## Background
Packing halls that close cartons by machine often still stack them on pallets by hand, which is slow and wears people out. They need a palletizing industrial robot arm that stands between two or three pallets and an infeed. We build industrial robots in small series. This is a mid-priced product, so cost matters, but not above uptime.

## Goals
- Payload 30 kg at the tool face, gripper included, with its centre up to 250 mm beyond that face.
- Reach 2710 mm from the turning axis to the wrist centre.
- Stack 1200 x 1000 mm pallets to 1.8 m, with pallet centres 1.6 m from the turning axis.
- Move 400 cartons an hour. The usual carton is 400 x 330 x 285 mm, weighs 10 kg and can be held only by its closed top.
- Turn at 140°/s or faster with that carton, through at least 300°.
- Pick from infeeds that slope by up to 15°, and lay some cartons on their side.

## Constraints
- 300 robots a year.
- Any mould or die must earn its cost over five years of output. We make no motors or precision reducers.
- Floor space 1.4 x 1.4 m on an existing hall floor that takes M16 studs. No pit or foundation.
- Lifted into place in one piece, under 750 kg.
- Tool face to ISO 9409-1-63-4-M6, so that customers can fit their own grippers.
- A separate 400 V cabinet holds the servo drives and the stop circuit. Its cables must unplug at the robot. Compressed air comes at 6 bar.
- Indoors, 5 to 40 °C, with cardboard dust.
- A runaway into the end of travel of any main joint must be stopped mechanically. The plant's fitter then repairs it with small spares, and no large part is lost.
- Every motor can be changed without taking the arm apart.

---

## What the pallets and the load ask
With a pallet's long side facing the robot, its farthest carton lies 1.98 m from the waist axis. In the top layer it puts the wrist 2.26 m from the shoulder. The 2710 mm reach is split into 160 mm from waist to shoulder, 1250 mm of link arm and 1300 mm of forearm, so the shoulder can span 2.55 m.

With the hand level, the load's centre is 165 + 250 = 415 mm from the wrist centre. Three cases size the drives:

- **Stretched out:** the load asks 30 x 9.81 x 2.965 = 873 N m of the shoulder. With the links this comes to about 2540 N m, and 840 N m at the elbow (both estimates).
- **Carton on its side:** 30 x 9.81 x 0.415 = 122 N m at the wrist.
- **Full swing, hand down:** at 160°/s and full reach the load pulls outward with 30 x 2.793² x 2.71 = 634 N, so the wrist must resist 263 N m.

## Keeping the carton level, and tipping it when asked

| Question | Chosen | Rejected, and why |
|---|---|---|
| Carton's attitude | six driven axes | Levelling rods on four axes hold the hand upright only, so they can neither follow a 15° infeed nor lay a carton down |
| Link arm | one-sided | A fork's second cheek would stand where the shoulder motor lies |
| Gravity at the shoulder | larger motor | A balancer adds a wearing unit, while 2540 N m is already under the drive's 2830 |
| Last two motors | in the wrist | Motors behind the elbow need two nested shafts over 1 m long. In the wrist, their 3.6 kg costs the elbow only 39 N m |
| Cables to the elbow | outside conduits | Inside the link arm they could be changed only through its small windows |
| Floor fixing | welded platform | A base 410 mm square bolted to the floor loads its anchors about three times as hard |

## Six joints, each sized for its worst case

| Axis | Need, N m | Motor x ratio | Reducer, N m | Joint rated / peak, N m | °/s |
|---|---|---|---|---|---|
| A1 waist | swing only | 9.5 x 133.33 = 1267 | 1470 | 1000 / 2900 | 160 |
| A2 shoulder | 2540 | 22 x 161 = 3542 | 3100 | 2830 / 7500 | 130 |
| A3 elbow | 840 | 9.5 x 126 = 1197 | 1000 | 950 / 2500 | 170 |
| A4 roll | 122 | 2.4 x 96.4 = 231 | 200 | 170 / 400 | 360 |
| A5 bend | 122, peak 263 | 1.91 x 100 = 191 | 153 | 140 / 300 | 370 |
| A6 flange | carton's inertia | 1.27 x 50 = 64 | 39 | 39 / 98 | 600 |

A1 to A4 have cycloidal reducers, whose own main bearings carry the next link. A5 and A6 have strain wave units, which are slimmer. Each motor has a holding brake and an absolute encoder.

The link arm is screwed to the shoulder with twelve M16 on a 165 mm circle. At 106 kN each and friction 0.15 they hold 12 x 106 x 0.0825 x 0.15 = 15.7 kN m, twice the peak. A steel ring under the heads spreads that preload over the aluminium.

Starts and stops of the waist twist the link arm, by an estimated 1100 N m. It is therefore a closed box with 8 mm walls, and its three core windows are round.

## Stops that are spent, not castings
At the waist, a steel dog under the column meets a 30 mm pin, which bends; how much energy it takes has still to be worked out. At shoulder and elbow, a lug on the link arm strikes a thin steel cup, which folds:

- **Shoulder:** 49 kN over 56 mm takes 2.7 kJ, against 2.6 kJ in a runaway.
- **Elbow:** 27 kN over 38 mm takes 1.0 kJ, against 0.9 kJ.

Peak motor torque puts 7500 / 0.178 = 42 kN and 2500 / 0.129 = 19 kN on them, and gravity up to 2540 / 0.178 = 14 kN and 840 / 0.129 = 7 kN more. The elbow's 26 kN stays just under its 27, but the shoulder's 56 kN can fold a cup even in slow contact. Energies and folding forces are estimates, to be tested.

A motor that still pushes at its peak, with gravity behind it, leaves the shoulder's cup nothing for braking, and the elbow's (27 - 26) x 0.038 = 0.04 kJ, which is too little. The cups need thicker walls that fold a tenth above the estimated need, at 1.1 x (2.6 / 0.056 + 56) = 113 kN and 1.1 x (0.9 / 0.038 + 26) = 55 kN; whether lugs, castings, reducers and main bearings bear that has to be worked out.

## Holding a carton by its lid
Four 80 mm bellows cups hold 4 x 170 = 680 N. With friction 0.5 and a safety factor of 2, a 10 kg carton bears (340 - 98) x 0.5 / 10 = 12 m/s² sideways. At 140°/s that is reached 2.03 m out, just beyond the farthest pallet place. The ejector sits beside the hand, and a non-return valve keeps the vacuum if the air fails.

## Cables through turning joints
The waist reducer is hollow and lined by a fixed tube of 63.5 mm bore. The wires lie loose through it: 168° over 650 mm is 258° per metre. Two conduits climb the link arm. The cables of A5 and A6 pass through the hollow fourth axis, and the air conduit runs in a guide tube above the arm housing with a spare loop behind. Power, data and earth end at a gasketed junction box behind the base.

## What 300 a year buys

| Pieces | Material | Process, and what it asks |
|---|---|---|
| Base, column | ductile iron | sand cast, milled; draft, and about 3 mm of stock on machined faces |
| Link arm, arm housing, forearm, wrist, swing housing, wrist covers, junction box | aluminium A356 | sand cast round cores; openings that carry the cores |
| Gears, pinions, motor sleeves, bevel shafts, waist stop | 42CrMo4 | turned; gear teeth hobbed and hardened |
| Drive shaft, cable tube, journal, cartridge, input hub, tool flange | steel C45 | turned |
| Crush cups | S235 | turned, with a groove that starts the first fold |
| Gear case, gripper hub, swivel ring | aluminium 6061 | turned and milled |
| Platform | S235 | cut, sawn, welded; robot's seat milled afterwards |
| Brackets and panels | S235 or 6061 | laser cut; only the hose bracket is bent |
| Conduit clamps, rear cover | PP, PC-ABS | injection moulded |
| Gaskets | EPDM, NBR | laser cut |

Iron goes into the base, which stands still, and the column, which only turns close to the waist axis. The links beyond are aluminium. The clamps need 1800 halves a year. The rear cover's mould has only 1500 pieces in five years to pay for it, which is the weakest case for a tool here.

Motors, reducers, bearings, seals, belts, couplings, pneumatics and connectors are bought.

## Building and mending it
1. Weld the platform and machine its seat.
2. Join column, waist reducer, cable tube and base, then bolt them down.
3. Add the waist motor, the shoulder drive, the link arm, and the arm housing with the elbow reducer.
4. Add the roll drive and forearm, then the wrist, built on a bench.
5. Lay the cables, fit the motors of elbow and wrist, tension the belts, close the covers, fit dress pack and gripper, and master the axes with a pin gauge.

The motors of A2 and A3 come out by their own screws, as do A1's once the air panel above it is off and A4's once the rear cover is off. Those of A5 and A6 leave with their mounting plates, from under the wrist covers. Each brake leaves with its motor, so the arm must be propped first. The shoulder's grease is drained too, as its seal runs on the sleeve that leaves with A2's motor. The hose mast comes off to free one wrist cover.

## Check against the brief
- **30 kg at 250 mm:** the joints' rated torques hold the load itself, but A5's 140 N m leaves only 18 for the hand's own weight. That and the link weights behind A2 and A3 are to be confirmed. A full-speed swing at full reach takes 263 of A5's 300 N m before the hand's own mass is counted, and is to be tested.
- **Roll reducer:** a hard start of the shoulder tilts it with an estimated 1100 N m, against a rating of 1160. That is too close for an estimate, and a start with the shoulder's full 7500 N m may tilt it harder still, so the moment has to be worked out before release; if it is higher, the shoulder must start more softly or the reducer grow.
- **Reach:** met, 2710 mm.
- **Pallets to 1.8 m:** met, 2.26 m of 2.55 m.
- **400 cartons an hour:** to be tested. The planned moves take 7 s of the 9 s available.
- **140°/s with the carton:** the drive gives 160. The cups hold in steady turning if the pallets' long sides face the robot, with only 2% to spare in radius and a friction of 0.5 assumed; friction, starts and stops are to be tested, and larger cups fitted if these slip.
- **300° of turn:** met, 336°.
- **Sloping infeeds, cartons on their side:** met by the travel, as A5 bends ±120°; the cups' grip on a carton held sideways is to be tested.
- **Floor space:** met, 1220 x 1160 mm over feet and deck, on four M16 studs. The shoulder's peak torque lifts two of them by 7500 / 1.06 / 2 = 3.5 kN each, or one by 4.8 kN across a corner. A runaway into the stiffer shoulder cups can make that 113 x 0.178 / 1.06 / 2 = 9.5 kN each, or 13 kN on one; whether the studs hold this in the hall's floor is to be worked out.
- **Under 750 kg:** estimated at 595 kg, though the parts may add up to nearly 700, so it is to be weighed. Four M16 eye bolts lift it. On a stiff platform two may have to bear it all, and at 45° two carry 2 x 500 = 1000 kg, where M12 would stop at 2 x 240 = 480 kg. With 750 kg on two, each is pulled 3.7 kN upward and as much sideways, 31 mm above the deck. Prying over its 35 mm collar, that puts 3.7 + 115 / 17.5 = 10.3 kN on the thread. Half the depth of the 12.7 mm deck would bear this with 65 MPa in shear, where S235 yields at about 136. A strip of the deck 100 mm wide, lying loose on its channels, would bend with (194 + 115) / 2.26 = 137 MPa, where it yields at 235.
- **Tool face, 6 bar air:** met, with four M6 on a 63 mm circle, a 40 mm recess and a 6 mm pin, and with valves and ejector made for 6 bar. The pressure that reaches the ejector is to be measured.
- **Unplugging cables:** met for power and data, missed for the cabinet's earth wire, which is screwed to a stud. Whether that one nut may stay is a question for the buyer.
- **Dust and temperature:** to be tested.
- **Runaway:** missed at shoulder and elbow if the motor keeps pushing, until the cups are stiffer; all three main joints are to be tested.
- **Motor change:** met, with the arm propped and, for four of the six, a panel or cover off.
- **Tooling:** the payback of the two moulds, for clamps and rear cover, is not costed.
- **Price:** not costed.

Trade-offs I accept:

- A 28 kg carton on these cups bears only 1.2 m/s² sideways, so heavy loads need a larger gripper or slow moves.
- The wrist axes have software limits only.
- Bending A5 also turns A6, which the controller must correct.

## Crush cups that are still too weak
The model below still has the thin cups. They hold up its release, and so do the roll reducer's tilting moment until it is worked out and the earth wire's nut until the buyer accepts it.

design.py (build123d, millimetres) builds the pieces and their assembly, and ends with product, the parts list, where each made piece names the folder of its shop programs. Its other words: bodies: what moves as one, the first standing still; joins: how the copies of a body hold; joints: a tree, each at 0 in the pose drawn; couples: gears, screws, belts and cables; order: each copy with the way it comes from, and how far; show: about six seconds of the product at work; stands: false if it is held, hung or bolted down; mounted: what a wall, door or bench holds; yearly: how many are made in a year; spec: the ratings, loads, sizes and flows of such a product; drives: what moves each axis; tools: tool points with their payload; harnesses: wires and cables with their ends, holds and runs, cut to length. Part 1 of 5:

FILE: design.py
"""Long-reach six-axis palletizing robot, 30 kg, with dress pack, vacuum gripper and steel platform."""

import math
from bisect import bisect
from functools import cache
from itertools import accumulate
from typing import NamedTuple

from build123d import *


# ---------------------------------------------------------------- kinds of feature
DRILL_POINT = 140


class Holes(NamedTuple):
    """Like holes; each place lies at a mouth and looks out of it."""
    places: list
    d: float
    depth: float
    kind: str = "drill"  # drill, tap, ream, or spot for a flat bottom
    point: float = DRILL_POINT


class Seat(NamedTuple):
    """A machined bore with a flat floor; cored is the hole that is there before."""
    place: Location
    d: float
    depth: float
    cored: float = 0
    fit: bool = True  # H7
    lead: bool = True  # a fit's mouth is chamfered


class Spigot(NamedTuple):
    """A machined pilot that stands on a shoulder."""
    place: Location
    d: float
    high: float
    shoulder: float


class Flat(NamedTuple):
    """A faced pad: a ring of these two diameters, or a strip of this length and width."""
    place: Location
    size: float
    inner: float = 0
    width: float = 0


class Undercut(NamedTuple):
    """The back of a flange or floor, faced from its edge to the diameter d."""
    place: Location
    d: float
    edge: float
    wide: float


class RingGroove(NamedTuple):
    """A groove in a flange face for an O-ring."""
    place: Location
    d: float
    wide: float
    depth: float


class Pocket(NamedTuple):
    """A shallow seat that a face mill sinks into a plate."""
    place: Location
    length: float
    width: float
    corner: float
    depth: float


class Stop(NamedTuple):
    """An end stop in the gap between two links: the link arm's lug, between two radii, strikes a buffer on a steel cup that folds."""
    inner: float
    outer: float
    gap: float
    aside: float  # degrees from the link arm's line to its lug
    cup: float
    wall: float
    long: float
    buffer: float


class Keyseat(NamedTuple):
    """A closed keyseat on the +x side of a shaft along z (DIN 6885)."""
    shaft: float
    z: float
    length: float


class Turned(NamedTuple):
    """A round piece along z: (diameter, length) steps of the outside and of the bore, from start upward."""
    outside: list
    inside: list = ()
    start: float = 0
    edge: float = 0.5


class Pin(NamedTuple):
    """A locating pin: so much of it is pressed in, and so much stands out."""
    d: float
    shank: float
    head: float


class Servo(NamedTuple):
    flange: float
    plate: float
    length: float
    cap: float
    pilot: float
    pilot_high: float
    pcd: float
    screw: int
    shaft: float
    shoulder: float
    shaft_long: float


class Cycloidal(NamedTuple):
    od: float
    flange: float
    pilot: float
    depth: float
    pcd: float
    screw: int
    carrier: float
    out: float
    out_pcd: float
    out_screw: int
    bore: float


UP, DOWN, LEFT, RIGHT, FRONT, BACK = Rot(0, 0, 0), Rot(180, 0, 0), Rot(-90, 0, 0), Rot(90, 0, 0), Rot(0, 90, 0), Rot(0, -90, 0)


def at(x, y, z, looking=UP):
    return Pos(x, y, z) * looking


def polar(r, degrees):
    return r * math.cos(math.radians(degrees)), r * math.sin(math.radians(degrees))


def ring(place, pcd, count, start=None):
    """Places on a bolt circle; they straddle the x axis unless a start angle is given."""
    return [place * Pos(*polar(pcd / 2, (180 / count if start is None else start) + 360 * k / count)) for k in range(count)]


def raised(places, by):
    return [place * Pos(0, 0, by) for place in places]


def sunk(place, by):
    return place * Pos(0, 0, -by)


# ---------------------------------------------------------------- standards
G18, G14 = 9.728, 13.157  # pipe threads G1/8 and G1/4, ISO 228
PITCH = {3: 0.5, 4: 0.7, 5: 0.8, 6: 1, 8: 1.25, 10: 1.5, 12: 1.75, 16: 2, 20: 2.5, G18: 0.907, G14: 1.337}
TAP_DRILL = {3: 2.5, 4: 3.3, 5: 4.2, 6: 5, 8: 6.8, 10: 8.5, 12: 10.2, 16: 14, 20: 17.5, G18: 8.8, G14: 11.8}
CLEAR = {3: 3.4, 4: 4.5, 5: 5.5, 6: 6.6, 8: 9, 10: 11, 12: 13.5, 16: 17.5, 20: 22}  # ISO 273
CAP_HEAD = {3: (5.5, 2.5), 4: (7, 3), 5: (8.5, 4), 6: (10, 5), 8: (13, 6), 10: (16, 8), 12: (18, 10), 16: (24, 14), 20: (30, 17)}  # ISO 4762: head, key
KEY = {10: (3, 1.8, 1.2), 14: (5, 3, 2), 19: (6, 3.5, 2.5), 24: (8, 4, 3), 35: (10, 5, 3)}  # DIN 6885: width, depth in the shaft, height over it
KEY_ROOM = 0.3
WASHER_T, CLAMP_PLATE_T = 1.6, 3  # ISO 7089 M6, DIN 3015
BACKLASH = 0.05  # of the module, on each gear
LEAD_IN = 0.6
EDGE_BREAK = 0.4  # on the cut edges that a hand meets; it is cut but not drawn
PLAY = 0.04  # of a spigot in its H7 seat
PILOT_PLAY = 0.02  # of a motor or cycloidal reducer in its seat; seats over 100 across are ground in line, not bored
SLIP = 0.02  # play of a keyed shaft in its hub
TIGHT, SLIDING, END_PLAY = 0.01, 0.01, 0.1  # each bearing has one ring pressed (k5, N7) and one free to slide (g6, H7)
PRESS = 0.03  # of a mitre gear on its ground shaft, and of a ground pin in its hole
HEAVY_PRESS = 0.04  # of the stop bush
FACE_RING, PILOT_RING, ROLL_RING, DRAIN_RING, BEND_RING, SQUEEZE = (70, 3), (110, 2), (60, 3), (12, 2), (53, 2), 0.2  # O-rings under carriers and motors: bore, cord
LUG_CLEAR, LINK_LUG_SPREAD, OVERRUN = 5, 10, 1.5  # a buffer meets the lug so many degrees past the end of the travel
CRUSH_FLOOR, CRUSH_RIM, CRUSH_GROOVE, CRUSH_SHARE, BUFFER_PLUG = 5, 3, 5, 0.6, 4  # a cup folds by this share of its length with the buffer
DRAFT = 2
STOCK = 3  # on cast faces that are machined
STOCK_MOST = 10


def ring_recess(place, o_ring, cored=0):
    """A counterbore in a flange face that squeezes an O-ring; one round a pilot leaves it room to spread."""
    bore, cord = o_ring
    return Seat(place, bore + (2.7 if o_ring is PILOT_RING else 2) * cord, (1 - SQUEEZE) * cord, cored, False)


def ring_groove(place, o_ring):
    bore, cord = o_ring
    return RingGroove(place, bore, 1.35 * cord, (1 - SQUEEZE) * cord)


def set_screw_hole(outside, bore, z, d):
    """In a hub along z, a quarter turn from its keyway."""
    return Holes([at(0, -outside / 2, z, RIGHT)], d, (outside - bore) / 2 + 1, "tap")


def gauge_holes(*places):
    """Mastering: each axis has a reamed hole on either side of its joint, and a two-pin gauge enters both at the reference angle."""
    return Holes(list(places), 6, 8, "ream", 118)


def ports(places, depth):
    """Passages for lubricant, tapped Rp1/8 for a taper plug."""
    return [Holes(places, TAP_DRILL[G18], depth), Holes(places, G18, 11, "tap")]


def lugs(seat, stop, *angles):
    """Places in the middle of the gap, their x through a lug."""
    return [seat * Pos(0, 0, stop.gap / 2) * Rot(0, 0, angle) for angle in angles]


def cup_feet(seat, stop, first, last):
    """Where the two cups stand that end the way of the link arm's lug from the angle first to the angle last; each is square to it at half stroke."""
    r, long = (stop.inner + stop.outer) / 2, stop.long + stop.buffer
    half = CRUSH_SHARE * long / 2
    beyond = OVERRUN + LINK_LUG_SPREAD + math.degrees(math.atan2(half, r - stop.cup / 2 - CRUSH_RIM))
    return [sunk(seat * Rot(0, 0, angle + side * beyond) * Pos(r, -side * half, stop.gap / 2 - 2) * Rot(side * (90 - DRAFT), 0, 0), long) for side, angle in ((-1, first), (1, last))]


# ---------------------------------------------------------------- axes and pose
SHOULDER_OUT, SHOULDER_UP = 160, 550
LINK_LONG, FOREARM_LONG, HAND_LONG = 1250, 1300, 165
HEADING, LEAN, DROOP = 200, 24.5, 4.5  # arm from +x; link arm back from upright; forearm below level
BASE_HEADING = 270
A1_TRAVEL, A2_BACK, A2_FORWARD, A3_SHUT, A3_OPEN, A4_TRAVEL, A5_TRAVEL, A6_TRAVEL = 168, 60, 100, 35, 190, 180, 120, 350

# ---------------------------------------------------------------- platform
DECK_WIDE, DECK_LONG, DECK_T = 1200, 1160, 12.7
CHANNEL_HIGH, CHANNEL_LEG, CHANNEL_T = 152.4, 50.8, 6.35
CROSS_LONG = DECK_WIDE - 2 * CHANNEL_LEG
PAD_SIDE, PAD_T = 440, 25.4  # tapped pad under the deck
FOOT_LONG, FOOT_WIDE, FOOT_T = 100, 80, 15.88
ANCHOR_IN, ANCHOR_SPAN = 21, DECK_LONG - FOOT_LONG  # four M16 floor studs pass foot and channel, so far inside the deck's edge
DECK = FOOT_T + CHANNEL_HIGH + DECK_T
DECK_SEAT = Pocket(at(0, 10, DECK_T), 420, 440, 16, 1)  # under the base; it is milled, and its dowel holes are reamed, after welding
LIFTING_SPOTS = [(x * 480, y * 320) for x in (-1, 1) for y in (-1, 1)]  # threads for eye bolts; their pilot holes hold the platform on the machine
LIFTING_THREAD = 16  # for DIN 580 eye bolts, which lift the platform with the robot on it; two alone can bear it
SUPPLY_CLIP = at(165, 545, DECK)  # holds the hose from the air main

# Each link's frame: x forward along the link, y to the link arm's side.
BASE = Pos(0, 0, DECK - DECK_SEAT.depth)
COLUMN = BASE * Rot(0, 0, HEADING)
LINK = COLUMN * Pos(SHOULDER_OUT, 0, SHOULDER_UP) * Rot(0, -90 - LEAN, 0)
ARM = LINK * Pos(LINK_LONG, 0, 0) * Rot(0, 90 + LEAN + DROOP, 0)
WRIST = ARM * Pos(FOREARM_LONG, 0, 0)
SWING = WRIST * Rot(0, 90 - DROOP, 0)
FLANGE = SWING * at(HAND_LONG, 0, 0, FRONT)
TOOL_TURN = Rot(0, 0, HEADING - 180)
TOOL = FLANGE * TOOL_TURN

SERVO_180 = Servo(180, 18, 290, 50, 114.3, 3, 200, 12, 35, 5, 70)
SERVO_130 = Servo(130, 12, 260, 55, 110, 6, 145, 8, 24, 8, 50)
SERVO_80 = Servo(80, 8, 112, 20, 70, 3, 90, 6, 19, 10, 35)
SERVO_60 = Servo(60, 7, 96, 18, 50, 3, 70, 5, 14, 15, 30)
SERVO_60_LONG = SERVO_60._replace(length=121)
RV1 = Cycloidal(320, 47, 268, 28, 296, 10, 230, 62, 190, 12, 76)
RV2 = Cycloidal(284, 30, 236, 60, 260, 10, 212, 50, 165, 16, 60)
RV3 = Cycloidal(206, 22, 166, 45, 188, 8, 150, 40, 112, 12, 40)
CASE_BOLTS, CARRIER_BOLTS = 16, 12
RV1_SINK = 11  # counterbores in the waist reducer's flange
RV1_INPUT, RV1_INPUT_PCD, RV1_INPUT_END = 116, 100, 52
RV2_INPUT = Turned([(SERVO_180.shaft - SLIP, 58), (RV2.bore + 6, 20)], (), -38)
RV3_INPUT = Turned([(SERVO_130.shaft - SLIP, 30), (30, 119), (RV3.bore + 6, 20)], (), -139)
RV1_DRAIN_R = 72  # grease passage through its carrier
RV4_PILOT, RV4_HUB = 128, 106
RV4_CASE = Turned([(RV4_PILOT - PLAY, 32.5), (152, 11), (RV4_PILOT, 9)], [(54.2, 32.5), (RV4_HUB + 0.2, 20)], -32.5)
RV4_OUTPUT = Turned([(RV4_HUB - PILOT_PLAY, 24.9)], [(44.2, 24.9)], 0.1)
RV4_INPUT = Turned([(54 - PLAY, 39.5), (44, 25)], [(36, 64.5)], -39.5)
RV4_PCD, RV4_FLANGE, RV4_OUT_PCD, RV4_IN_PCD, RV4_OUT, RV4_IN = 141, 11, 84, 45, 25, 39.5
BEND_RAISE = 25.4  # the belt of A5 lies so much further out than that of A6
SW5_PILOT, SW5_PCD, SW5_FLANGE, SW5_OUT_PCD, SW5_OUT = 86, 100, 8 + BEND_RAISE, 40, 28
SW5_CASE = Turned([(66, 5), (110, SW5_FLANGE), (SW5_PILOT - PLAY, 24)], [(18.2, 9), (80.2, SW5_FLANGE + 6), (63.2, 14)], -SW5_FLANGE - 5)
SW5_OUTPUT = Turned([(80, 23.1), (63 - PLAY, 18.1)], [(76, 19), (20, 22.2)], -13.2)
SW5_INPUT = Turned([(14 - SLIP, 15), (18, 11.1), (80, 16)], (), -SW5_FLANGE - 22)
# The unit of A6 is closed and greased for life, and its wave generator runs in two ball bearings of its own, which take the thrust both ways.
SW6_OD, SW6_BODY, SW6_DEPTH, SW6_PCD, SW6_FLANGE = 115, 90, 27.5, 102, 9
SW6_HUB, SW6_OUT_PCD, SW6_OUT, SW6_END, SW6_IN_PCD, SW6_IN = 76, 57, 21, 42, 35.5, 33.5
SW6_CASE = Turned([(SW6_BODY - PILOT_PLAY, SW6_DEPTH), (SW6_OD, SW6_FLANGE), (SW6_BODY, 8)], [(35.2, 11), (60.2, 9), (35.2, 9.5), (SW6_HUB + 0.2, 3), (82.2, 8), (SW6_HUB + 0.2, 4)], -SW6_DEPTH)
SW6_OUTPUT = Turned([(SW6_HUB - PLAY, 3), (82, 7.8), (SW6_HUB - PLAY, 8.1)], [(35.2, 18.9)], 2.1)
SW6_INPUT = Turned([(SW6_END - PILOT_PLAY, 5.6), (35, 11.5), (60, 8.8), (35, 29.6)], [(29, 55.5)], -SW6_IN)
BELT_WIDE, BELT_BACK, PULLEY_TEETH, BEND_PULLEY_TEETH, PULLEY_LONG = 9, 1.7, 30, 24, 14  # HTD 5M
PULLEY_OD = {24: 37.05, 30: 46.6}
PULLEY_SET_SCREW = {teeth: set_screw_hole(od, 14, PULLEY_LONG / 2, 5) for teeth, od in PULLEY_OD.items()}
COUPLING_D, COUPLING_HUB, COUPLING_GAP = 40, 25, 16  # jaw coupling, size 19
A5_CENTRES, A6_CENTRES = 250, 137.5  # belts of 635 and 425
BEVEL_MODULE, BEVEL_TEETH, BEVEL_FACE, BEVEL_BACK = 1.5, 24, 8, 27
PRESSURE_RING_T, BEND_RING_T = 9.53, 3.04  # steel rings that spread the preload of a carrier's screws over the aluminium
BEARINGS = {"6001": (12, 28, 8), "6902": (15, 28, 7), "6908": (40, 62, 12), "6815": (75, 95, 10), "6816": (80, 100, 10)}

# ---------------------------------------------------------------- base
FOOT_SIDE, FOOT_CORNER, FOOT_HIGH, BASE_BOLT_SQUARE, BOLT_BOSS_HIGH = 410, 50, 24, 330, 34
BASE_TOP, CARRIER_SINK = 155, 5
BASE_FLARE = [(200, 10), (199, FOOT_HIGH + 3), (176, 48), (158, 78), (150, 115), (148, BASE_TOP + STOCK)]
BASE_ROOM = [(178, -40), (182, -STOCK), (181, 22), (164, 42), (146, 75), (138, 110), (126, 121), (36, 121), (32, BASE_TOP + 40)]
BASE_SCREW_FLOOR = 123
DUCT_WIDE, DUCT_HIGH, DUCT_FACE = 180, 150, 220
ARCH_WIDE, ARCH_SILL, ARCH_ROOF = 112, 22, 84  # the cables' way; the junction box covers it all round
A1_STOP_R, A1_STOP_Z, STOP_PIN_D, STOP_SOCKET, STOP_PIN_HIGH, STOP_SLEEVE_D, STOP_BUSH_D = 182, DUCT_HIGH - 2, 30, 56, 58, 38, 56
STOP_PIN = Turned([(STOP_PIN_D - SLIP, STOP_SOCKET + STOP_PIN_HIGH)], (), -STOP_SOCKET, 1)
STOP_BUSH = Turned([(STOP_BUSH_D + HEAVY_PRESS, STOP_SOCKET)], [(STOP_PIN_D, STOP_SOCKET)], -STOP_SOCKET, 1)
STOP_SET_SCREW = set_screw_hole(STOP_BUSH_D, STOP_PIN_D, -33, 8)
BASE_BOLTS = [at(x * BASE_BOLT_SQUARE / 2, y * BASE_BOLT_SQUARE / 2, BOLT_BOSS_HIGH) for x in (-1, 1) for y in (-1, 1)]
BASE_DOWELS = [at(x * 110, -185, 0, DOWN) for x in (-1, 1)]
BASE_PIN = Pin(12, 28, 12)  # one is round, the other a diamond pin
JACK_THREADS = Holes([at(x * 185, y * 110, FOOT_HIGH) for x in (-1, 1) for y in (-1, 1)], 8, FOOT_HIGH + 6, "tap")  # lift the base off its dowels
A1_CARRIER_SCREWS = ring(at(0, 0, BASE_SCREW_FLOOR, DOWN), RV1.out_pcd, CARRIER_BOLTS)
BASE_STOP = at(0, A1_STOP_R, A1_STOP_Z) * Rot(0, 0, -90)
STOP_KEY_WAY = Holes([sunk(BASE_STOP * STOP_SET_SCREW.places[0], -60)], 12, 63)  # for the key of the pin's set screw
BASE_DRAIN, BASE_DRAIN_RING = at(-149, 0, 136, BACK), ring_recess(at(-RV1_DRAIN_R, 0, BASE_TOP - CARRIER_SINK), DRAIN_RING)  # under the waist reducer
BASE_RADIAL = [*ports([BASE_DRAIN], 80), gauge_holes(at(149, 0, 143, FRONT)), STOP_KEY_WAY]
BASE_EARTH = at(-46, DUCT_FACE, 125, LEFT)
BOX_SCREWS = [at(x, DUCT_FACE, z, LEFT) for x in (-70, 70) for z in (40, 125)]
CABLE_TUBE = Turned([(88 - PLAY, 5), (RV1.bore - 0.1, 20), (70, 152)], [(63.5, 177)], BASE_TOP - CARRIER_SINK - 5, 1)
TUBE_GROOVE = (72, CABLE_TUBE.start + 18, 3.4)  # its O-ring seals in the carrier's bore
BASE_CUTS = [
    Flat(at(0, 0, 0, DOWN) * Rot(0, 0, 90), 2 * DUCT_FACE + 20, width=FOOT_SIDE + 10),
    Holes(raised(A1_CARRIER_SCREWS, 3), 22, 3, "spot"),
    Holes(BASE_DOWELS, BASE_PIN.d, BASE_PIN.head + 2, "ream"),
    Flat(at(0, DUCT_FACE - 28, A1_STOP_Z), DUCT_WIDE, width=80),
    Seat(BASE_STOP, STOP_BUSH_D, STOP_SOCKET),
    Flat(at(0, 0, BASE_TOP), 302, width=302),
    Seat(at(0, 0, BASE_TOP), RV1.carrier, CARRIER_SINK, 66),
    Seat(at(0, 0, BASE_TOP - CARRIER_SINK), 88, 5, 66),
    BASE_DRAIN_RING,
    Holes([BASE_DRAIN_RING.place], 8, 14),
    Holes(ring(at(0, 0, BASE_TOP - CARRIER_SINK), RV1.out_pcd, CARRIER_BOLTS), CLEAR[12], 30),
    Holes(raised(BASE_BOLTS, STOCK), 40, STOCK, "spot"),
    Holes(BASE_BOLTS, CLEAR[20], BOLT_BOSS_HIGH + 0.5, "spot"),
    Flat(at(0, DUCT_FACE, DUCT_HIGH / 2, LEFT), DUCT_WIDE + 10, width=DUCT_HIGH + 10),
    Holes(BOX_SCREWS, 8, 16, "tap"),
    Holes([BASE_EARTH], 6, 15, "tap"),
]

# Junction box: its z runs from the base's duct to the interface plate, its y downward.
BOX_WIDE, BOX_HIGH, BOX_LONG, BOX_CORNER, BOX_WALL, BOX_FLOOR, BOX_MIDDLE = 214, 184, 190, 22, 5, 8, 97
BOX = at(0, DUCT_FACE, BOX_MIDDLE, LEFT)
BOX_WINDOW = (104, 58, 42)  # wide, high, below the middle
LID_T, BOX_POST, GASKET_T = 4.76, 28, 1.5  # the box is bedded on the base with flange sealant
BOX_DRAIN = Holes([at(60, BOX_HIGH / 2, BOX_LONG - 10, LEFT)], 3, 8)
LID_SCREWS = [at(x * (BOX_WIDE / 2 - 13), y * (BOX_HIGH / 2 - 13), BOX_LONG) for x in (-1, 1) for y in (-1, 1)]
BOX_CUTS = [
    Flat(at(0, 0, BOX_LONG), BOX_WIDE + 10, width=BOX_HIGH + 10),
    Holes(LID_SCREWS, 6, 16, "tap"),
    Flat(at(0, 0, 0, DOWN), BOX_WIDE + 10, width=BOX_HIGH + 10),
    Holes([BOX.inverse() * place * DOWN for place in BOX_SCREWS], CLEAR[8], BOX_FLOOR + 1),
    Holes([BOX.inverse() * BASE_EARTH * DOWN], CLEAR[6], BOX_FLOOR + 1),
]
LID = BOX * Pos(0, 0, BOX_LONG + GASKET_T)
POWER_SOCKET, POWER_CUTOUT, POWER_HOLES = (-28, 42), (86, 36), (103, 32)  # heavy-duty housing 16 B
DATA_SOCKET, DATA_CUTOUT, DATA_HOLES = (68, 30), 20, (20, 20)  # M23 flange socket
EARTH_STUD = (70, 60)
POWER_SCREWS = [at(POWER_SOCKET[0] + x * POWER_HOLES[0] / 2, POWER_SOCKET[1] + y * POWER_HOLES[1] / 2, LID_T) for x in (-1, 1) for y in (-1, 1)]
DATA_SCREWS = [at(DATA_SOCKET[0] + x * DATA_HOLES[0] / 2, DATA_SOCKET[1] + y * DATA_HOLES[1] / 2, LID_T) for x in (-1, 1) for y in (-1, 1)]
BOARD_LONG, BOARD_WIDE, BOARD_T, BOARD_STAND, BOARD_UP = 160, 72, 1.6, 8, 30
BOARD_HOLES = [(x * 75, y * 31) for x in (-1, 0, 1) for y in (-1, 1)]
BOARD = at(0, -BOARD_UP, -BOARD_STAND, DOWN)  # on the inside of the interface plate
ENCODER_PITCH, ENCODER_ROW, LINK_SOCKET = 23, -20, (60, 10)  # ports on the board
ENCODER_WAYS = (7, 12, 8, 11, 9, 10)  # JST PH: each axis has a size of its own, so that no two plugs can be swapped
CELL_AT = (-73, 10.5)  # plus pin of the AA cell's holder
CELL_HOLES = [(CELL_AT[0] + 26 + side * 23.25, CELL_AT[1] - side * 6) for side in (-1, 1)]
BOARD_POSTS = [BOARD * Pos(x, y, -BOARD_STAND) for x, y in BOARD_HOLES]
TIE_BAR = (160, 20, 9.53)  # strain relief across the box's window
POWER_PITCH, POWER_TAIL, ENCODER_TAIL = 12, 300, 340  # on these tails the interface plate lies open on the deck, to be wired and to have its cell changed

# ---------------------------------------------------------------- rotating column
RING_UNDER, RING_TOP = BASE_TOP - CARRIER_SINK + RV1.out, 317
RING_OUTSIDE = [(190, RING_UNDER - STOCK_MOST), (190, 246), (182, 256), (179, 296), (174, 305), (164, 309), (0, RING_TOP + 3)]
GEAR_ROOM = [(131, 160), (131, 246), (160, 260), (160, 284), (152, 292), (37, 292), (37, 340), (0, 346)]
RING_FLAT, RING_FLAT_WALL = 162, 16  # on the far side; the stop pin comes out past it
A1_MODULE, A1_GEAR_TEETH, A1_PINION_TEETH, RV1_RATIO = 2, 125, 45, 48
A1_CENTRES = A1_MODULE * (A1_GEAR_TEETH + A1_PINION_TEETH) / 2
A1_PAD = 345
A1_BOSS = [(0, 236), (48, 241), (62, 256), (68, 300), (84, 322), (84, A1_PAD + STOCK_MOST), (0, A1_PAD + STOCK_MOST)]
PINION_ROOM = [(0, 258), (46, 258), (51, 263), (51, 390), (0, 396)]
A1_SEAT, A1_MOTOR = at(0, 0, RING_UNDER, DOWN), at(-A1_CENTRES, 0, A1_PAD)
A1_GEAR_Z, A1_BEARING_Z = RING_UNDER + RV1_INPUT_END, 290
CENTRE_GEAR = Turned([(130, 4), (A1_MODULE * (A1_GEAR_TEETH + 2), 16), (86, 8), (80 + TIGHT, 10)], [(RV1_INPUT, 2), (73, 36)], -2)
CENTRE_GEAR_SCREWS = ring(at(0, 0, 18), RV1_INPUT_PCD, 6)
CENTRE_GEAR_WINDOWS = (ring(at(0, 0, 18), 180, 8), 44)
A1_PINION = Turned([(40, 53), (A1_MODULE * (A1_PINION_TEETH + 2), 19)], [(SERVO_130.shaft, 72)], SERVO_130.shoulder)
A1_SET_SCREW = set_screw_hole(40, SERVO_130.shaft, 28, 6)
A2_FACE, A2_PAD = 85, 25
A2_SEAT, A2_MOTOR = at(SHOULDER_OUT, A2_FACE, SHOULDER_UP, LEFT), at(SHOULDER_OUT, -A2_PAD, SHOULDER_UP, RIGHT)
A2_BARREL = [(0, -A2_PAD - STOCK), (122, -A2_PAD - STOCK), (138, -20), (147, -10), (149, 0), (146, A2_FACE + STOCK), (0, A2_FACE + STOCK)]
WEB_HALF, WEB_EDGE = 21, 9
WEB = [(166, 290), (172, 345), (235, 440), (130, 684), (-35, 690), (-66, 570), (-58, 440), (-80, 290)]
WEB_WINDOW = [(-44, 322), (-28, 492), (34, 492), (58, 400), (58, 322)]
PEDESTAL = [(298, -152, -62, 112, 2.2), (325, -153, -64, 72, 2.2), (365, -162, -66, 40, 2.2), (425, -196, -72, 23.5, 2.2)]  # height, front, rear, half width, fullness
HEEL = [(305, 30, 110, 90, 2.5), (322, 37, 92, 62, 2.5), (350, 39, 78, 40, 2.5), (440, 36, 56, 19, 2.5)]  # the web's rear leg flares into the ring's roof
DOG_D, DOG_SHANK, DOG_SOCKET, DOG_HIGH = 32, 40, 56, 22  # the column's dog, which meets the stop pin and bears with 230 MPa in its socket
DOG_SEAT, DOG_BOSS = at(A1_STOP_R, 0, RING_UNDER, DOWN), [(33, STOCK_MOST), (33, -56), (26, -65), (0, -70)]
STOP_DOG = Turned([(DOG_SHANK + PRESS, DOG_SOCKET), (DOG_D, DOG_HIGH)], (), -DOG_SOCKET, 1)
DOG_VENT = Holes([at(0, 0, DOG_HIGH)], 9, DOG_SOCKET + DOG_HIGH + 1)
A2_STOP, A3_STOP = Stop(152, 204, 44, 32, 40, 2, 86, 8), Stop(108, 150, 34, 22.5, 28, 1.5, 58, 5)
SHOULDER_CUPS = cup_feet(A2_SEAT, A2_STOP, *(lean + A2_STOP.aside - 90 for lean in (-A2_BACK, A2_FORWARD)))
COLUMN_BUTTRESSES = [[(-60, 600), (-46, 566), (45, 566)], [(128, 342), (76, 440), (170, 440)]]  # x and z behind each cup
BUTTRESS_ROOT, BUTTRESS_BLEND = (129, 49, 344), 16  # where the front buttress grows out of the pedestal
HOSE_PLATE_SCREWS = [at(x, A2_FACE, z, LEFT) for x, z in ((-12, 550), (-30, 524))]
PANEL_SCREWS = [at(-22, -A2_PAD, z, RIGHT) for z in (605, 645)]
A1_RING, A2_RING = ring_recess(A1_MOTOR, PILOT_RING, 102), ring_recess(sunk(A2_MOTOR, SERVO_180.pilot_high), FACE_RING, 50)
COLUMN_EARTH = at(57, -A2_PAD, 505, RIGHT)
GREASE_PORTS = [at(-75, y, A1_BEARING_Z + 2, DOWN) for y in (-95, 95)]  # inlet and vent
SHOULDER_PORTS = ring(sunk(A2_MOTOR, -STOCK), 218, 2, 90)  # drain and vent behind the reducer
COLUMN_GAUGES = gauge_holes(at(0, 190, 228, LEFT), at(SHOULDER_OUT + 147, 70, SHOULDER_UP, FRONT))
COLUMN_CUP_TAPS = Holes(SHOULDER_CUPS, 8, 17, "tap")
COLUMN_CUTS = [
    Flat(A1_SEAT * Pos(12, 0), 415, width=390),
    Seat(DOG_SEAT, DOG_SHANK, DOG_SOCKET),
    Seat(A1_SEAT, RV1.pilot, RV1.depth + 2, 262),
    Seat(at(0, 0, A1_BEARING_Z + 2, DOWN), 100, 8.2, 74),
    Seat(at(0, 0, A1_BEARING_Z + 10.2, DOWN), 90, 10.8, 74),
    Holes(ring(A1_SEAT, RV1.pcd, CASE_BOLTS), 10, 22, "tap"),
    Holes(GREASE_PORTS, G18, 25, "tap"),
    Flat(A1_MOTOR, 172, 90),
    A1_RING,
    Seat(sunk(A1_MOTOR, A1_RING.depth), SERVO_130.pilot, 6.4, 102),
    Holes(ring(A1_MOTOR, SERVO_130.pcd, 4), 8, 15, "tap"),
    Flat(A2_SEAT, 296, 224),
    Flat(at(-10, A2_FACE, 526, LEFT), 100, width=80),
    Seat(A2_SEAT, RV2.pilot, RV2.depth + 3, 224),
    Seat(sunk(A2_SEAT, RV2.depth - 1), RV2.pilot - 10, 4, 50, False),
    Seat(sunk(A2_SEAT, RV2.depth + 3), 72, 9, 50),
    Holes(ring(A2_SEAT, RV2.pcd, CASE_BOLTS), 10, 22, "tap"),
    Holes(HOSE_PLATE_SCREWS, 8, 18, "tap"),
    Flat(A2_MOTOR, 262, width=200),
    Flat(at(-22, -A2_PAD, 625, RIGHT) * Rot(0, 0, 90), 80, width=46),
    Seat(A2_MOTOR, SERVO_180.pilot, SERVO_180.pilot_high + 0.3, 50),
    A2_RING,
    Seat(sunk(A2_MOTOR, 5), 62, 34, 50, False),
    Holes(ring(A2_MOTOR, SERVO_180.pcd, 4), 12, 25, "tap"),
    Holes(PANEL_SCREWS, 8, 18, "tap"),
    Holes([COLUMN_EARTH], 6, 12, "tap"),
    *ports(SHOULDER_PORTS, 52),
]
A2_SLEEVE = Turned([(55, 100)], [(SERVO_180.shaft, 100)], SERVO_180.shoulder, 1)
A2_SET_SCREW, A2_SEAL_TRACK = set_screw_hole(55, SERVO_180.shaft, 18, 6), (32, 52)

# Plate for the two conduit fittings, and the air panel; both drawn in the column's x and z.
HOSE_PLATE_T = 4.76
HOSE_PLATE = [(-56, 366), (39, 366), (34, 478), (10, 510), (4, 564), (-34, 564), (-56, 520)]
THICK_FITTING, THIN_FITTING = (-16, 408, 50), (2, 472, 32)  # x, z, thread
CABLE_CLIP, HOSE_CLIP, CLIP_T = (28, 27, 20, 8), (10, 16, 15, 6), 2  # P-clips: bore, from screw to eye, width, screw
PANEL_T = 9.53
PANEL = [(-4, 588), (-4, 670), (14, 695), (14, 790), (-262, 790), (-262, 680), (-70, 680), (-40, 650), (-40, 588)]
# The cables rise free from the base to a clip behind the panel, and come down again through a second one on a post.
RISER_CLIP, WAIST_POST = (at(x, -A2_PAD - PANEL_T, z, RIGHT) * Rot(0, 0, 180) for x, z in ((-2, 725), (-87, 697)))
WAIST_POST_LONG = 70
VALVE_AT, VALVE_SIZE = (-112, 745), (130, 62, 48)
REGULATOR_AT, REGULATOR_SIDE = (-226, 760), 56
NIPPLE_LONG = VALVE_AT[0] - VALVE_SIZE[0] / 2 - REGULATOR_AT[0] - REGULATOR_SIDE / 2
REGULATOR_OUTLET = Holes([at(REGULATOR_SIDE / 2, 0, 11, FRONT)], G14, 10, "tap")
VALVE_INLET = Holes([at(-VALVE_SIZE[0] / 2, VALVE_AT[1] - REGULATOR_AT[1], 11, BACK)], G14, 10, "tap")
VALVE_SCREWS = [at(VALVE_AT[0] + x, -A2_PAD, VALVE_AT[1], LEFT) for x in (-58, 58)]
REGULATOR_SCREWS = [at(REGULATOR_AT[0] + x, -A2_PAD, REGULATOR_AT[1] + 21, LEFT) for x in (-21, 21)]

# ---------------------------------------------------------------- link arm
LINK_IN, LINK_OUT, LINK_PARTING, LINK_WALL = 129, 245, 186, 8
LINK_FLOOR, CAP_LEDGE, CAP_T = 160, 218, 3.04
# x, front edge, rear edge, half thickness, fullness
LINK_ROWS = [(0, -126, 126, 48, 4), (100, -137, 108, 52, 4), (220, -138, 77, 54, 4.5), (400, -134, 58, 54, 4.5), (600, -129, 51, 54, 4.5), (800, -123, 54, 54, 4.5), (1000, -113, 68, 54, 4.5), (1150, -104, 88, 53, 4.5), (1250, -95, 95, 48, 4)]
LINK_ROOM = (75, 1185)
LINK_HUBS = [(0, 140, 101, 118, RV2), (LINK_LONG, 105, 71, 87, RV3)]  # x, radius, screw pocket, cap, reducer
LINK_WINDOWS, WINDOW_D, WINDOW_RIM, WINDOW_COVER_T = [(315, -37), (680, -38), (910, -27)], 60, 16, 1.9  # round, as A1 twists the link arm
WINDOW_SCREW_SPOTS = [polar(WINDOW_D / 2 + 9, end + side * 20) for end in (0, 180) for side in (-1, 1)]  # where the rim is least stressed
LINK_COVERS = [at(x, LINK_IN, z, RIGHT) for x, z in LINK_WINDOWS]
LINK_COVER_SCREWS = [place * Pos(x, y) for place in LINK_COVERS for x, y in WINDOW_SCREW_SPOTS]
LINK_LUGS = [*lugs(at(0, LINK_IN, 0, RIGHT), A2_STOP, -A2_STOP.aside), *lugs(at(LINK_LONG, LINK_IN, 0, RIGHT), A3_STOP, 180 + A3_STOP.aside)]
LINK_STOPS = list(zip(LINK_LUGS, (A2_STOP, A3_STOP)))
LINK_GAUGES = gauge_holes(at(0, 150, -139, DOWN), at(LINK_LONG + 104, 150, 0, FRONT))
HUB_SCREWS = [ring(at(x, LINK_FLOOR, 0, LEFT), unit.out_pcd, CARRIER_BOLTS) for x, _, _, _, unit in LINK_HUBS]
CAP_SCREWS = [place for x, _, _, cap, _ in LINK_HUBS for place in ring(at(x, CAP_LEDGE, 0, LEFT), 2 * cap - 14, 4)]


class Clamp(NamedTuple):
    """One half of a hose clamp; the hoses run along its x."""
    length: float
    high: float
    screws: float
    bores: list  # (y, diameter)


THICK, THIN = 47.5, 28  # bores that squeeze the two corrugated conduits by 0.3
CLAMP_WIDE, CLAMP_WALL = 30, 3
TWIN_CLAMP = Clamp(126, 32, 108, [(20, THICK), (-28, THIN)])
THICK_CLAMP, THIN_CLAMP = Clamp(86, 33, 66, [(0, THICK)]), Clamp(71, 29, 52, [(0, THIN)])  # DIN 3015, groups 6 and 5
TWIN_CLAMPS = [at(x, LINK_OUT, z, LEFT) * Rot(0, 0, -3) for x, z in ((260, -66), (615, -48), (970, -30))]
LINK_THIN_CLAMP = at(1115, LINK_OUT, 4, LEFT)


def clamp_screws(places, clamp):
    return [place * Pos(0, side * clamp.screws / 2) for place in places for side in (-1, 1)]


LINK_RINGS = [ring_recess(at(x, LINK_IN + 6, 0, RIGHT), FACE_RING) for x, *_ in LINK_HUBS]
LINK_PORTS = [sunk(recess.place, recess.depth) for recess in LINK_RINGS]  # grease goes in here, through the reducer, and out on the motor's side
LINK_DRAINS = Holes([at(x, LINK_OUT, z + side, LEFT) for x, z in LINK_WINDOWS for side in (-21, 21)], 9, 18)  # they also hold the link on the machine
LINK_CUTS = [
    *[Flat(sunk(lug, stop.gap / 2) * Rot(0, 0, 90), 2 * r + 10, width=2 * r) for (lug, stop), (_, r, *_) in zip(LINK_STOPS, LINK_HUBS)],
    *[Flat(place, WINDOW_D + 50, width=WINDOW_D + 46) for place in LINK_COVERS],
    *[Seat(at(x, LINK_IN, 0, RIGHT), unit.carrier, 6) for x, *_, unit in LINK_HUBS],
    *LINK_RINGS,
    *[Holes(ring(at(x, LINK_IN + 6, 0, RIGHT), unit.out_pcd, CARRIER_BOLTS), CLEAR[unit.out_screw], 29) for x, *_, unit in LINK_HUBS],
    Holes(LINK_PORTS, G18, 26.5, "tap"),
    Holes(LINK_COVER_SCREWS, 5, 17, "tap"),
    *[Flat(place * Rot(0, 0, 90), 150, width=46) for place in TWIN_CLAMPS],
    Flat(LINK_THIN_CLAMP * Rot(0, 0, 90), 95, width=46),
    *[Seat(at(x, CAP_LEDGE + STOCK, 0, LEFT), 2 * cap + 1, STOCK, 2 * pocket, False) for x, _, pocket, cap, _ in LINK_HUBS],
    *[Seat(at(x, LINK_FLOOR + 2, 0, LEFT), 2 * pocket - 8, 2, 0, False) for x, _, pocket, *_ in LINK_HUBS],
    Holes(CAP_SCREWS, 5, 12, "tap"),
    Holes(clamp_screws(TWIN_CLAMPS, TWIN_CLAMP) + clamp_screws([LINK_THIN_CLAMP], THIN_CLAMP), 6, 14, "tap"),
]

# ---------------------------------------------------------------- arm housing and its rear cover
ARM_REAR, ARM_FRONT, ARM_TOP, ARM_WALL, A3_FACE, A3_PAD = -145, 500, 112, 7, 95, 96
# x, underside, top, half width, fullness
ARM_ROWS = [(ARM_REAR - STOCK_MOST, -152, 101, 90, 4), (0, -142, 106, 90, 4), (130, -122, 100, 90, 3.4), (300, -91, 88, 87, 2.3), (400, -84, 84, 84, 2), (ARM_FRONT + STOCK_MOST, -82, 82, 82, 2)]
ARM_ROOM = (ARM_REAR + 16, ARM_FRONT - 20)
A3_BARREL_R, A3_CUP_BACK, A3_PAD_R, ARM_PAD = 109, 34, 88, (270, 124)
A3_SEAT, A3_MOTOR = at(0, A3_FACE, 0, LEFT), at(0, -A3_PAD, 0, RIGHT)
A3_SLEEVE = Turned([(40, 72)], [(SERVO_130.shaft, 72)], SERVO_130.shoulder, 1)
A3_SET_SCREW = A1_SET_SCREW
A4_MODULE, A4_GEAR_TEETH, A4_PINION_TEETH = 1, 61, 31
A4_CENTRES = A4_MODULE * (A4_GEAR_TEETH + A4_PINION_TEETH) / 2
A4_MOTOR, A4_LINE = at(ARM_REAR, 0, -A4_CENTRES, BACK), at(0, 0, -A4_CENTRES, FRONT)
ARM_NOSE = at(ARM_FRONT, 0, 0, FRONT)
ARM_HANDLE = Pos(30, 0, 62)  # the wrist's cables are tied under it, clear of the drives
REAR_WINDOW = (0, 50, 64)  # y, z, diameter
ARM_EARTH = at(ARM_REAR, 54, 16, BACK)
ELBOW_CUPS = cup_feet(A3_SEAT, A3_STOP, A3_SHUT - A3_STOP.aside, A3_OPEN - A3_STOP.aside)
ARM_BUTTRESSES = [[(side * x, z) for x, z in ((130, 110), (56, 110), (56, 60))] for side in (1, -1)]  # x and z behind each cup
BUTTRESS_BED = (at(0, 66, 70, LEFT), 280, 110)  # the wall is thicker under both
ARM_CUP_TAPS = COLUMN_CUP_TAPS._replace(places=ELBOW_CUPS)
ELBOW_PORT = at(0, 48, ARM_TOP)  # grease outlet behind the reducer
ARM_GAUGE = gauge_holes(at(0, 84, 106.5))
COVER_SCREWS = [at(ARM_REAR, y, z, BACK) for y in (-68, 68) for z in (52, -98)]
CASE_SCREWS = ring(ARM_NOSE, 96, 7, 0)[1:]  # the seventh place is the pinion's
TOP_PLATE_SCREWS = [at(x, y, ARM_TOP) for x, y in ((-120, -48), (-70, 48), (115, -48), (60, 48))]
GLAND_AT, GLAND_HOLE = at(-78, -40, ARM_TOP), 30
ARM_CUTS = [
    Flat(A3_SEAT, 213, 154),
    Seat(A3_SEAT, RV3.pilot, RV3.depth + 3, 154),
    Seat(sunk(A3_SEAT, RV3.depth - 1), RV3.pilot - 10, 4, 0, False),
    Seat(sunk(A3_SEAT, RV3.depth + 3), 38, 14, 0, False),
    Seat(sunk(A3_SEAT, RV3.depth + 3), 47, 8, 38),
    Holes(ring(A3_SEAT, RV3.pcd, CASE_BOLTS), 8, 20, "tap"),
    Flat(A3_MOTOR, 182, 90),
    Seat(A3_MOTOR, SERVO_130.pilot, 8, 100),
    Holes(ring(A3_MOTOR, SERVO_130.pcd, 4), 8, 15, "tap"),
    Flat(at(0, 0, ARM_TOP), ARM_PAD[0] + 20, width=ARM_PAD[1] + 20),
    Holes(TOP_PLATE_SCREWS, 8, 18, "tap"),
    Seat(GLAND_AT, GLAND_HOLE, 30, 0, False),
    *ports([ELBOW_PORT], 35),
    Flat(at(ARM_REAR, 0, -22, BACK), 270, width=200),
    Seat(A4_MOTOR, SERVO_80.pilot, 17, 62),
    Holes(ring(A4_MOTOR, SERVO_80.pcd, 4), 6, 14, "tap"),
    Holes([*COVER_SCREWS, ARM_EARTH], 6, 14, "tap"),
    Flat(ARM_NOSE, 176, width=176),
    Seat(ARM_NOSE, 56, 21, 48),
    Seat(ARM_NOSE * Pos(A4_CENTRES, 0), COUPLING_D + 2, 21, 0, False),
    Holes(CASE_SCREWS, 8, 24, "tap"),
]
COVER_ROWS = [(-292, -112, 20, 52, 3), (-286, -128, 44, 68, 3.3), (-270, -142, 70, 80, 3.8), (-240, -148, 90, 86, 4), (-200, -150, 98, 88, 4), (ARM_REAR, -152, 101, 90, 4)]
COVER_WALL, COVER_LUG, COVER_WELL = 3, 3.5, 18
COVER_ROUND = 1.6  # inside, where the flutes meet the skin, and round each screw's floor

# ---------------------------------------------------------------- dress pack on the arm
TOP_PLATE_T = 9.53
TOP_PLATE = [(-140, -64), (25, -64), (48, -110), (92, -110), (135, -60), (150, 40), (150, 118), (110, 118), (75, 64), (-75, 64), (-102, 118), (-140, 118)]
TOP = ARM_TOP + TOP_PLATE_T
POST_HIGH, POST_WIDE, POST_LONG = 53, 31.75, 69.85
ARM_THICK_CLAMP, ARM_THIN_CLAMP, LOOP_POST = at(70, -64, TOP), at(130, 80, TOP), at(-122, 80, TOP)
RAIL_POSTS = [at(x, 0, TOP) * Rot(0, 0, 90) for x in (-100, 2)]
RAIL_FROM, RAIL_TO, RAIL_WIDE, RAIL_T = -135, 255, 38, 9.53
RAIL_TOP = TOP + POST_HIGH + RAIL_T
GUIDE_RINGS = [at(x, 0, RAIL_TOP) for x in (-49, 237)]
GUIDE_OD, GUIDE_WALL, GUIDE_FROM, GUIDE_TO, GUIDE_UP = 57.15, 3.175, -75, 285, 38
RING_OD, RING_T, RING_SCREWS = 86, 25, 22
GUIDE_RING = Turned([(RING_OD, RING_T)], [(GUIDE_OD + 0.25, RING_T)], -RING_T / 2, 1)
GUIDE_RING_FOOT = Flat(at(GUIDE_UP, 0, 0, FRONT) * Rot(0, 0, 90), 60, width=40)
TRUMPET = Turned([(GUIDE_OD - 2 * GUIDE_WALL - 0.2, 20), (62, 10)], [(44, 30)], -20, 1.2)

# ---------------------------------------------------------------- fourth axis and forearm, along the arm's x
A4_FACE, CASE_FLOOR, CASE_END = 590, 534, 612
A4_SEAT = at(A4_FACE, 0, 0, FRONT)
GEAR_CASE = Turned([(56 - PLAY, 4), (162, CASE_END - ARM_FRONT)], [(36, 30), (45, 8), (RV4_PILOT, A4_FACE - CASE_FLOOR), (154, CASE_END - A4_FACE)], ARM_FRONT - 4, 0.8)
# Its screws lie dry, in wells that sealing caps shut off from the oil. At 28 kN each, thick washers press the aluminium with 80 MPa.
CASE_WELLS = [FRONT.inverse() * place for place in raised(CASE_SCREWS, CASE_FLOOR - ARM_FRONT)]
WELL_D, WELL_DEEP, WELL_CAP_T, CASE_WASHER = 24, 20, 7, (8.4, 23, 4)

GEAR_CASE_CUTS = [
    Holes([at(A4_CENTRES, 0, CASE_FLOOR)], 20, 35, "spot"),
    Seat(at(A4_CENTRES, 0, CASE_FLOOR), 28 + SLIDING, 7),
    *[Seat(place, WELL_D, WELL_DEEP) for place in CASE_WELLS],
    Holes([sunk(place, CASE_FLOOR - ARM_FRONT) * DOWN for place in CASE_WELLS], CLEAR[8], 15),
    Holes(ring(at(0, 0, A4_FACE), RV4_PCD, 12), 5, 12, "tap"),
    Seat(at(A4_CENTRES, 0, ARM_FRONT, DOWN), 28 + SLIDING, 7 + END_PLAY),
    Seat(at(A4_CENTRES, 0, ARM_FRONT + 7 + END_PLAY, DOWN), 24, 8 - END_PLAY, lead=False),
]
CASE_PORTS = [Rot(0, 0, turn) * at(81, 0, CASE_FLOOR + 12, FRONT) for turn in (0, 180)]  # oil drain and filler
GEAR_CASE_RADIAL = [*ports(CASE_PORTS, 19), gauge_holes(at(-81, 0, A4_FACE - 10, BACK))]
A4_GEAR = Turned([(A4_MODULE * (A4_GEAR_TEETH + 2), 10), (58, 4)], [(35, 11), (54, 3)], -11, 0.3)
A4_PINION = Turned([(14 - SLIP, 53), (15 + TIGHT, 38), (19, 4), (A4_MODULE * (A4_PINION_TEETH + 2), 13)], (), 443, (1 + TIGHT + SLIP) / 2)
A4_PINION_KEY, CIRCLIP_GROOVE = Keyseat(14, 454, 10), (14.3, ARM_FRONT - 1.1, 1.1)  # groove to DIN 471
COUPLINGS_AT = (ARM_REAR + SERVO_80.shaft_long + COUPLING_GAP / 2, A4_PINION.start - COUPLING_GAP / 2)
DRIVE_SHAFT = Turned([(14 - SLIP, COUPLING_HUB), (25.4, 471), (14 - SLIP, COUPLING_HUB)], (), COUPLINGS_AT[0] + COUPLING_GAP / 2)  # whirls at 8400 rpm, runs at 6000
DRIVE_SHAFT_KEYS = [Keyseat(14, -83, 10), Keyseat(14, 416, 10)]
LINER_SEAT = 56
LINER = Turned([(32, 124), (LINER_SEAT + 0.09, 10), (62, 3)], [(25, 137)], 494, 1)
TUBE_FROM, TUBE_TO, TUBE_FLOOR, TUBE_REAR_D, TUBE_FRONT_D = 613, 875, 628, 160, 143
SPIGOT_D, SPIGOT_LONG, WRIST_FLANGE = 104, 8, 13  # eight M6 at 10 kN keep the joint shut to 2000 N m
# The wrist's screws lean outward in four pairs, so that a straight driver passes its body; a diamond pin clocks the joint.
WRIST_SLANT, WRIST_SCREW_OUT, WRIST_SCREW_ASIDE = 20, 58, 20
WRIST_PAIRS = [[Rot(0, 0, turn) * Pos(WRIST_SCREW_OUT, side * WRIST_SCREW_ASIDE) * Rot(0, WRIST_SLANT, 0) for side in (-1, 1)] for turn in range(0, 360, 90)]
WRIST_BOLTS = [place for pair in WRIST_PAIRS for place in pair]
WRIST_PIN, WRIST_PIN_AT, TUBE_END = Pin(6, 8, 6), Rot(0, 0, 45) * Pos(62, 0), at(0, 0, TUBE_TO)
TUBE_SPOT_D, TUBE_SPOT_SINK, TUBE_THREAD = 8, 1.8, 15.5  # each slanted thread starts on a spot face that is square to it
TUBE_SPOTS = [Holes([TUBE_END * place for place in raised(pair, TUBE_SPOT_SINK)], TUBE_SPOT_D, 2 * TUBE_SPOT_SINK, "spot") for pair in WRIST_PAIRS]
TUBE_TAPS = Holes([TUBE_END * place for place in raised(WRIST_BOLTS, -TUBE_SPOT_SINK)], 6, TUBE_THREAD, "tap")
TUBE_ROOM = [(22, TUBE_FROM - 40), (25, TUBE_FROM - 8), (25, TUBE_FLOOR + 2), (64, TUBE_FLOOR + 2), (72, TUBE_FLOOR + 10), (65, 805), (49, 846), (49, TUBE_TO + 8), (45, TUBE_TO + 40)]
ROLL_SCREWS, TUBE_RING = ring(at(0, 0, TUBE_FLOOR), RV4_OUT_PCD, 12), ring_recess(at(0, 0, TUBE_FROM + 2, DOWN), ROLL_RING, 50)
TUBE_CUTS = [
    Flat(at(0, 0, TUBE_FROM, DOWN), 170, width=170),
    Seat(at(0, 0, TUBE_FROM, DOWN), RV4_HUB, 2, 50),
    TUBE_RING,
    Seat(sunk(TUBE_RING.place, TUBE_RING.depth), LINER_SEAT, 14, 50),
    Undercut(at(0, 0, TUBE_FLOOR, DOWN), RV4_OUT_PCD + 14, LINER_SEAT, 4),
    Holes(ring(at(0, 0, TUBE_FROM + 2, DOWN), RV4_OUT_PCD, 12), CLEAR[6], 16),
    Flat(TUBE_END, 150, 90),
    Holes([TUBE_END * WRIST_PIN_AT], WRIST_PIN.d, WRIST_PIN.shank, "ream"),
    Seat(TUBE_END, SPIGOT_D, SPIGOT_LONG + 1, 98),
]
TUBE_GAUGE = gauge_holes(at(-TUBE_REAR_D / 2, 0, TUBE_FROM + 8, BACK))

# ---------------------------------------------------------------- wrist, about the fifth axis
WRIST_REAR, WRIST_SIDE, WRIST_R, WRIST_PAD_END, WRIST_PAD_CORNER = TUBE_TO - FOREARM_LONG, 66, 62, -325, 34
WRIST_NECK = [(-STOCK_MOST - SPIGOT_LONG, SPIGOT_D / 2 + STOCK), (-STOCK - 2, SPIGOT_D / 2 + STOCK), (-STOCK, TUBE_FRONT_D / 2), (WRIST_FLANGE + 2, TUBE_FRONT_D / 2), (WRIST_FLANGE + 4, 67), (100, 61), (200, 56.5), (230, 50)]  # from the rear shoulder, radius
FORK_HALF, FORK_DEEP = 42, 91
FORK_FLARE = [(-FORK_DEEP, 50), (-115, FORK_DEEP), (FORK_DEEP, FORK_DEEP)]  # the floor falls away where the swing housing ends its travel
WRIST_THROAT = [(4, 43), (22, 49), (85, 49), (120, 45)]
WRIST_ROOM, WRIST_BORE = (-312, -99, 104, 104, 20), 88  # from, to, wide, high, corner
WRIST_HANDLE = Pos(-362, 0, 26)  # for a cable tie
MOTOR_WINDOW = (-296, -103, 68)
A5_SEAT, JOURNAL_SEAT = at(0, -WRIST_SIDE, 0, RIGHT), at(0, WRIST_SIDE, 0, LEFT)
WRIST_SIDES = [A5_SEAT, JOURNAL_SEAT]
MOTOR_SEATS = [A5_SEAT * Pos(-A5_CENTRES, 0) * Rot(0, 0, 180), JOURNAL_SEAT * Pos(-A6_CENTRES, 0) * Rot(0, 0, 180)]
MOTOR_PLATE, MOTOR_PLATE_T, BELT_SLOT = (72, 98), 6.35, 4
MOTOR_PLATE_SPOTS = [(x, y) for x in (-20, 20) for y in (-41, 41)]
MOTOR_PLATE_SCREWS = [place * Pos(x, y) for place in MOTOR_SEATS for x, y in MOTOR_PLATE_SPOTS]
WRIST_MOTORS = [sunk(MOTOR_SEATS[0], -BEND_RAISE), MOTOR_SEATS[1]]
MOTOR_BAR = (12.7, 60)  # two of them raise the plate of A5
MOTOR_BAR_HOLES = Holes([at(BEND_RAISE / 2, 0, x, FRONT) for x, _ in MOTOR_PLATE_SPOTS[::2]], CLEAR[5], BEND_RAISE + 2)
SIDE_COVER_HIGH, SIDE_COVER_WALL, SIDE_COVER_EDGE, SIDE_COVER_GRIP = 38 - GASKET_T, 4, 16, 20 - GASKET_T
SIDE_GASKET_WIDE = 6
SIDE_COVER_SPOTS = [(-66, -51), (-66, 51), (-194, -51), (-194, 51), (-314, 0)]
SIDE_COVER_SCREWS = [side * Pos(x, y) for side in WRIST_SIDES for x, y in SIDE_COVER_SPOTS]


def side_cover_cuts(deeper):
    return [
        Flat(at(-133, 0, 0, DOWN), 400, width=2 * WRIST_R + 10),
        Holes([at(x, y, 0, DOWN) for x, y in SIDE_COVER_SPOTS], CLEAR[5], SIDE_COVER_GRIP + deeper + 1),
        Holes([at(x, y, SIDE_COVER_HIGH + deeper) for x, y in SIDE_COVER_SPOTS], 10, SIDE_COVER_HIGH - SIDE_COVER_GRIP, "spot"),
    ]


WRIST_JOINT, WRIST_ROOT = at(WRIST_REAR, 0, 0, BACK), at(WRIST_REAR, 0, 0, FRONT)
WRIST_SCALLOP = (13.5, 26)  # counterbores for those screws
WRIST_SCALLOPS = [Holes([WRIST_ROOT * place for place in raised(pair, WRIST_FLANGE + WRIST_SCALLOP[1])], *WRIST_SCALLOP, "spot") for pair in WRIST_PAIRS]
WRIST_HOLES = Holes([WRIST_ROOT * place for place in raised(WRIST_BOLTS, WRIST_FLANGE)], CLEAR[6], WRIST_FLANGE + 1.5)
JOURNAL_PILOT, JOURNAL_PCD, JOURNAL_FLANGE = 64, 76, 6
WRIST_CUTS = [
    Flat(A5_SEAT * Pos(-133, 0) * Rot(0, 0, 90), 2 * WRIST_R + 10, width=400),
    Seat(A5_SEAT, SW5_PILOT, WRIST_SIDE - FORK_HALF + 1, SW5_PILOT - 8),
    Holes(ring(A5_SEAT, SW5_PCD, 12), 5, 14, "tap"),
    Holes(MOTOR_PLATE_SCREWS[:4] + SIDE_COVER_SCREWS[:5], 5, 11.5, "tap"),
    Flat(JOURNAL_SEAT * Pos(-133, 0) * Rot(0, 0, 90), 2 * WRIST_R + 10, width=400),
    Seat(JOURNAL_SEAT, JOURNAL_PILOT, WRIST_SIDE - FORK_HALF + 1, JOURNAL_PILOT - 8),
    Holes(ring(JOURNAL_SEAT, JOURNAL_PCD, 6), 5, 14, "tap"),
    Holes(MOTOR_PLATE_SCREWS[4:] + SIDE_COVER_SCREWS[5:], 5, 11.5, "tap"),
    Flat(at(WRIST_REAR - SPIGOT_LONG, 0, 0, BACK), 130, width=126),
    Spigot(WRIST_JOINT, SPIGOT_D - PLAY, SPIGOT_LONG, TUBE_FRONT_D + 4),
    Holes([WRIST_ROOT * WRIST_PIN_AT * DOWN], WRIST_PIN.d, WRIST_PIN.head + 1, "ream"),
]
WRIST_GAUGE = gauge_holes(at(0, 54, WRIST_R + 0.5))
# These are measured from the wrist's centre along their own axes
BEVEL_BEARINGS = (BEVEL_BACK, 64)
BEVEL_BORE = [(28 + SLIDING, 8), (24, 8), (20, 21 - END_PLAY), (28 + SLIDING, 8 + END_PLAY)]
SWING_BEARING_AT, SWING_SEAL = 22, (50, 62, 5)  # a lip seal outside the bearing, and O-rings on cartridge and bend reducer, close the mitre gears' room
JOURNAL = Turned([(40 - SLIDING, 12.5), (SWING_SEAL[0], 7.5), (JOURNAL_PILOT - PLAY, 24), (88, JOURNAL_FLANGE)], [(32, BEVEL_BACK - SWING_BEARING_AT), *BEVEL_BORE], SWING_BEARING_AT)
CARTRIDGE, CARTRIDGE_GROOVE = Turned([(40 - PLAY, 39), (59, 6)], BEVEL_BORE, BEVEL_BACK), (36, 56, 3.4)
BEVEL_SHAFT = Turned([(10 + PRESS, 13.5), (12 + TIGHT, 45), (17, 9), (14 - SLIP, PULLEY_LONG)], (), 13.5, 0.3)
BEVEL_SHAFT_KEYS = [Keyseat(10, 20.5, 10), Keyseat(14, 88, 10)]
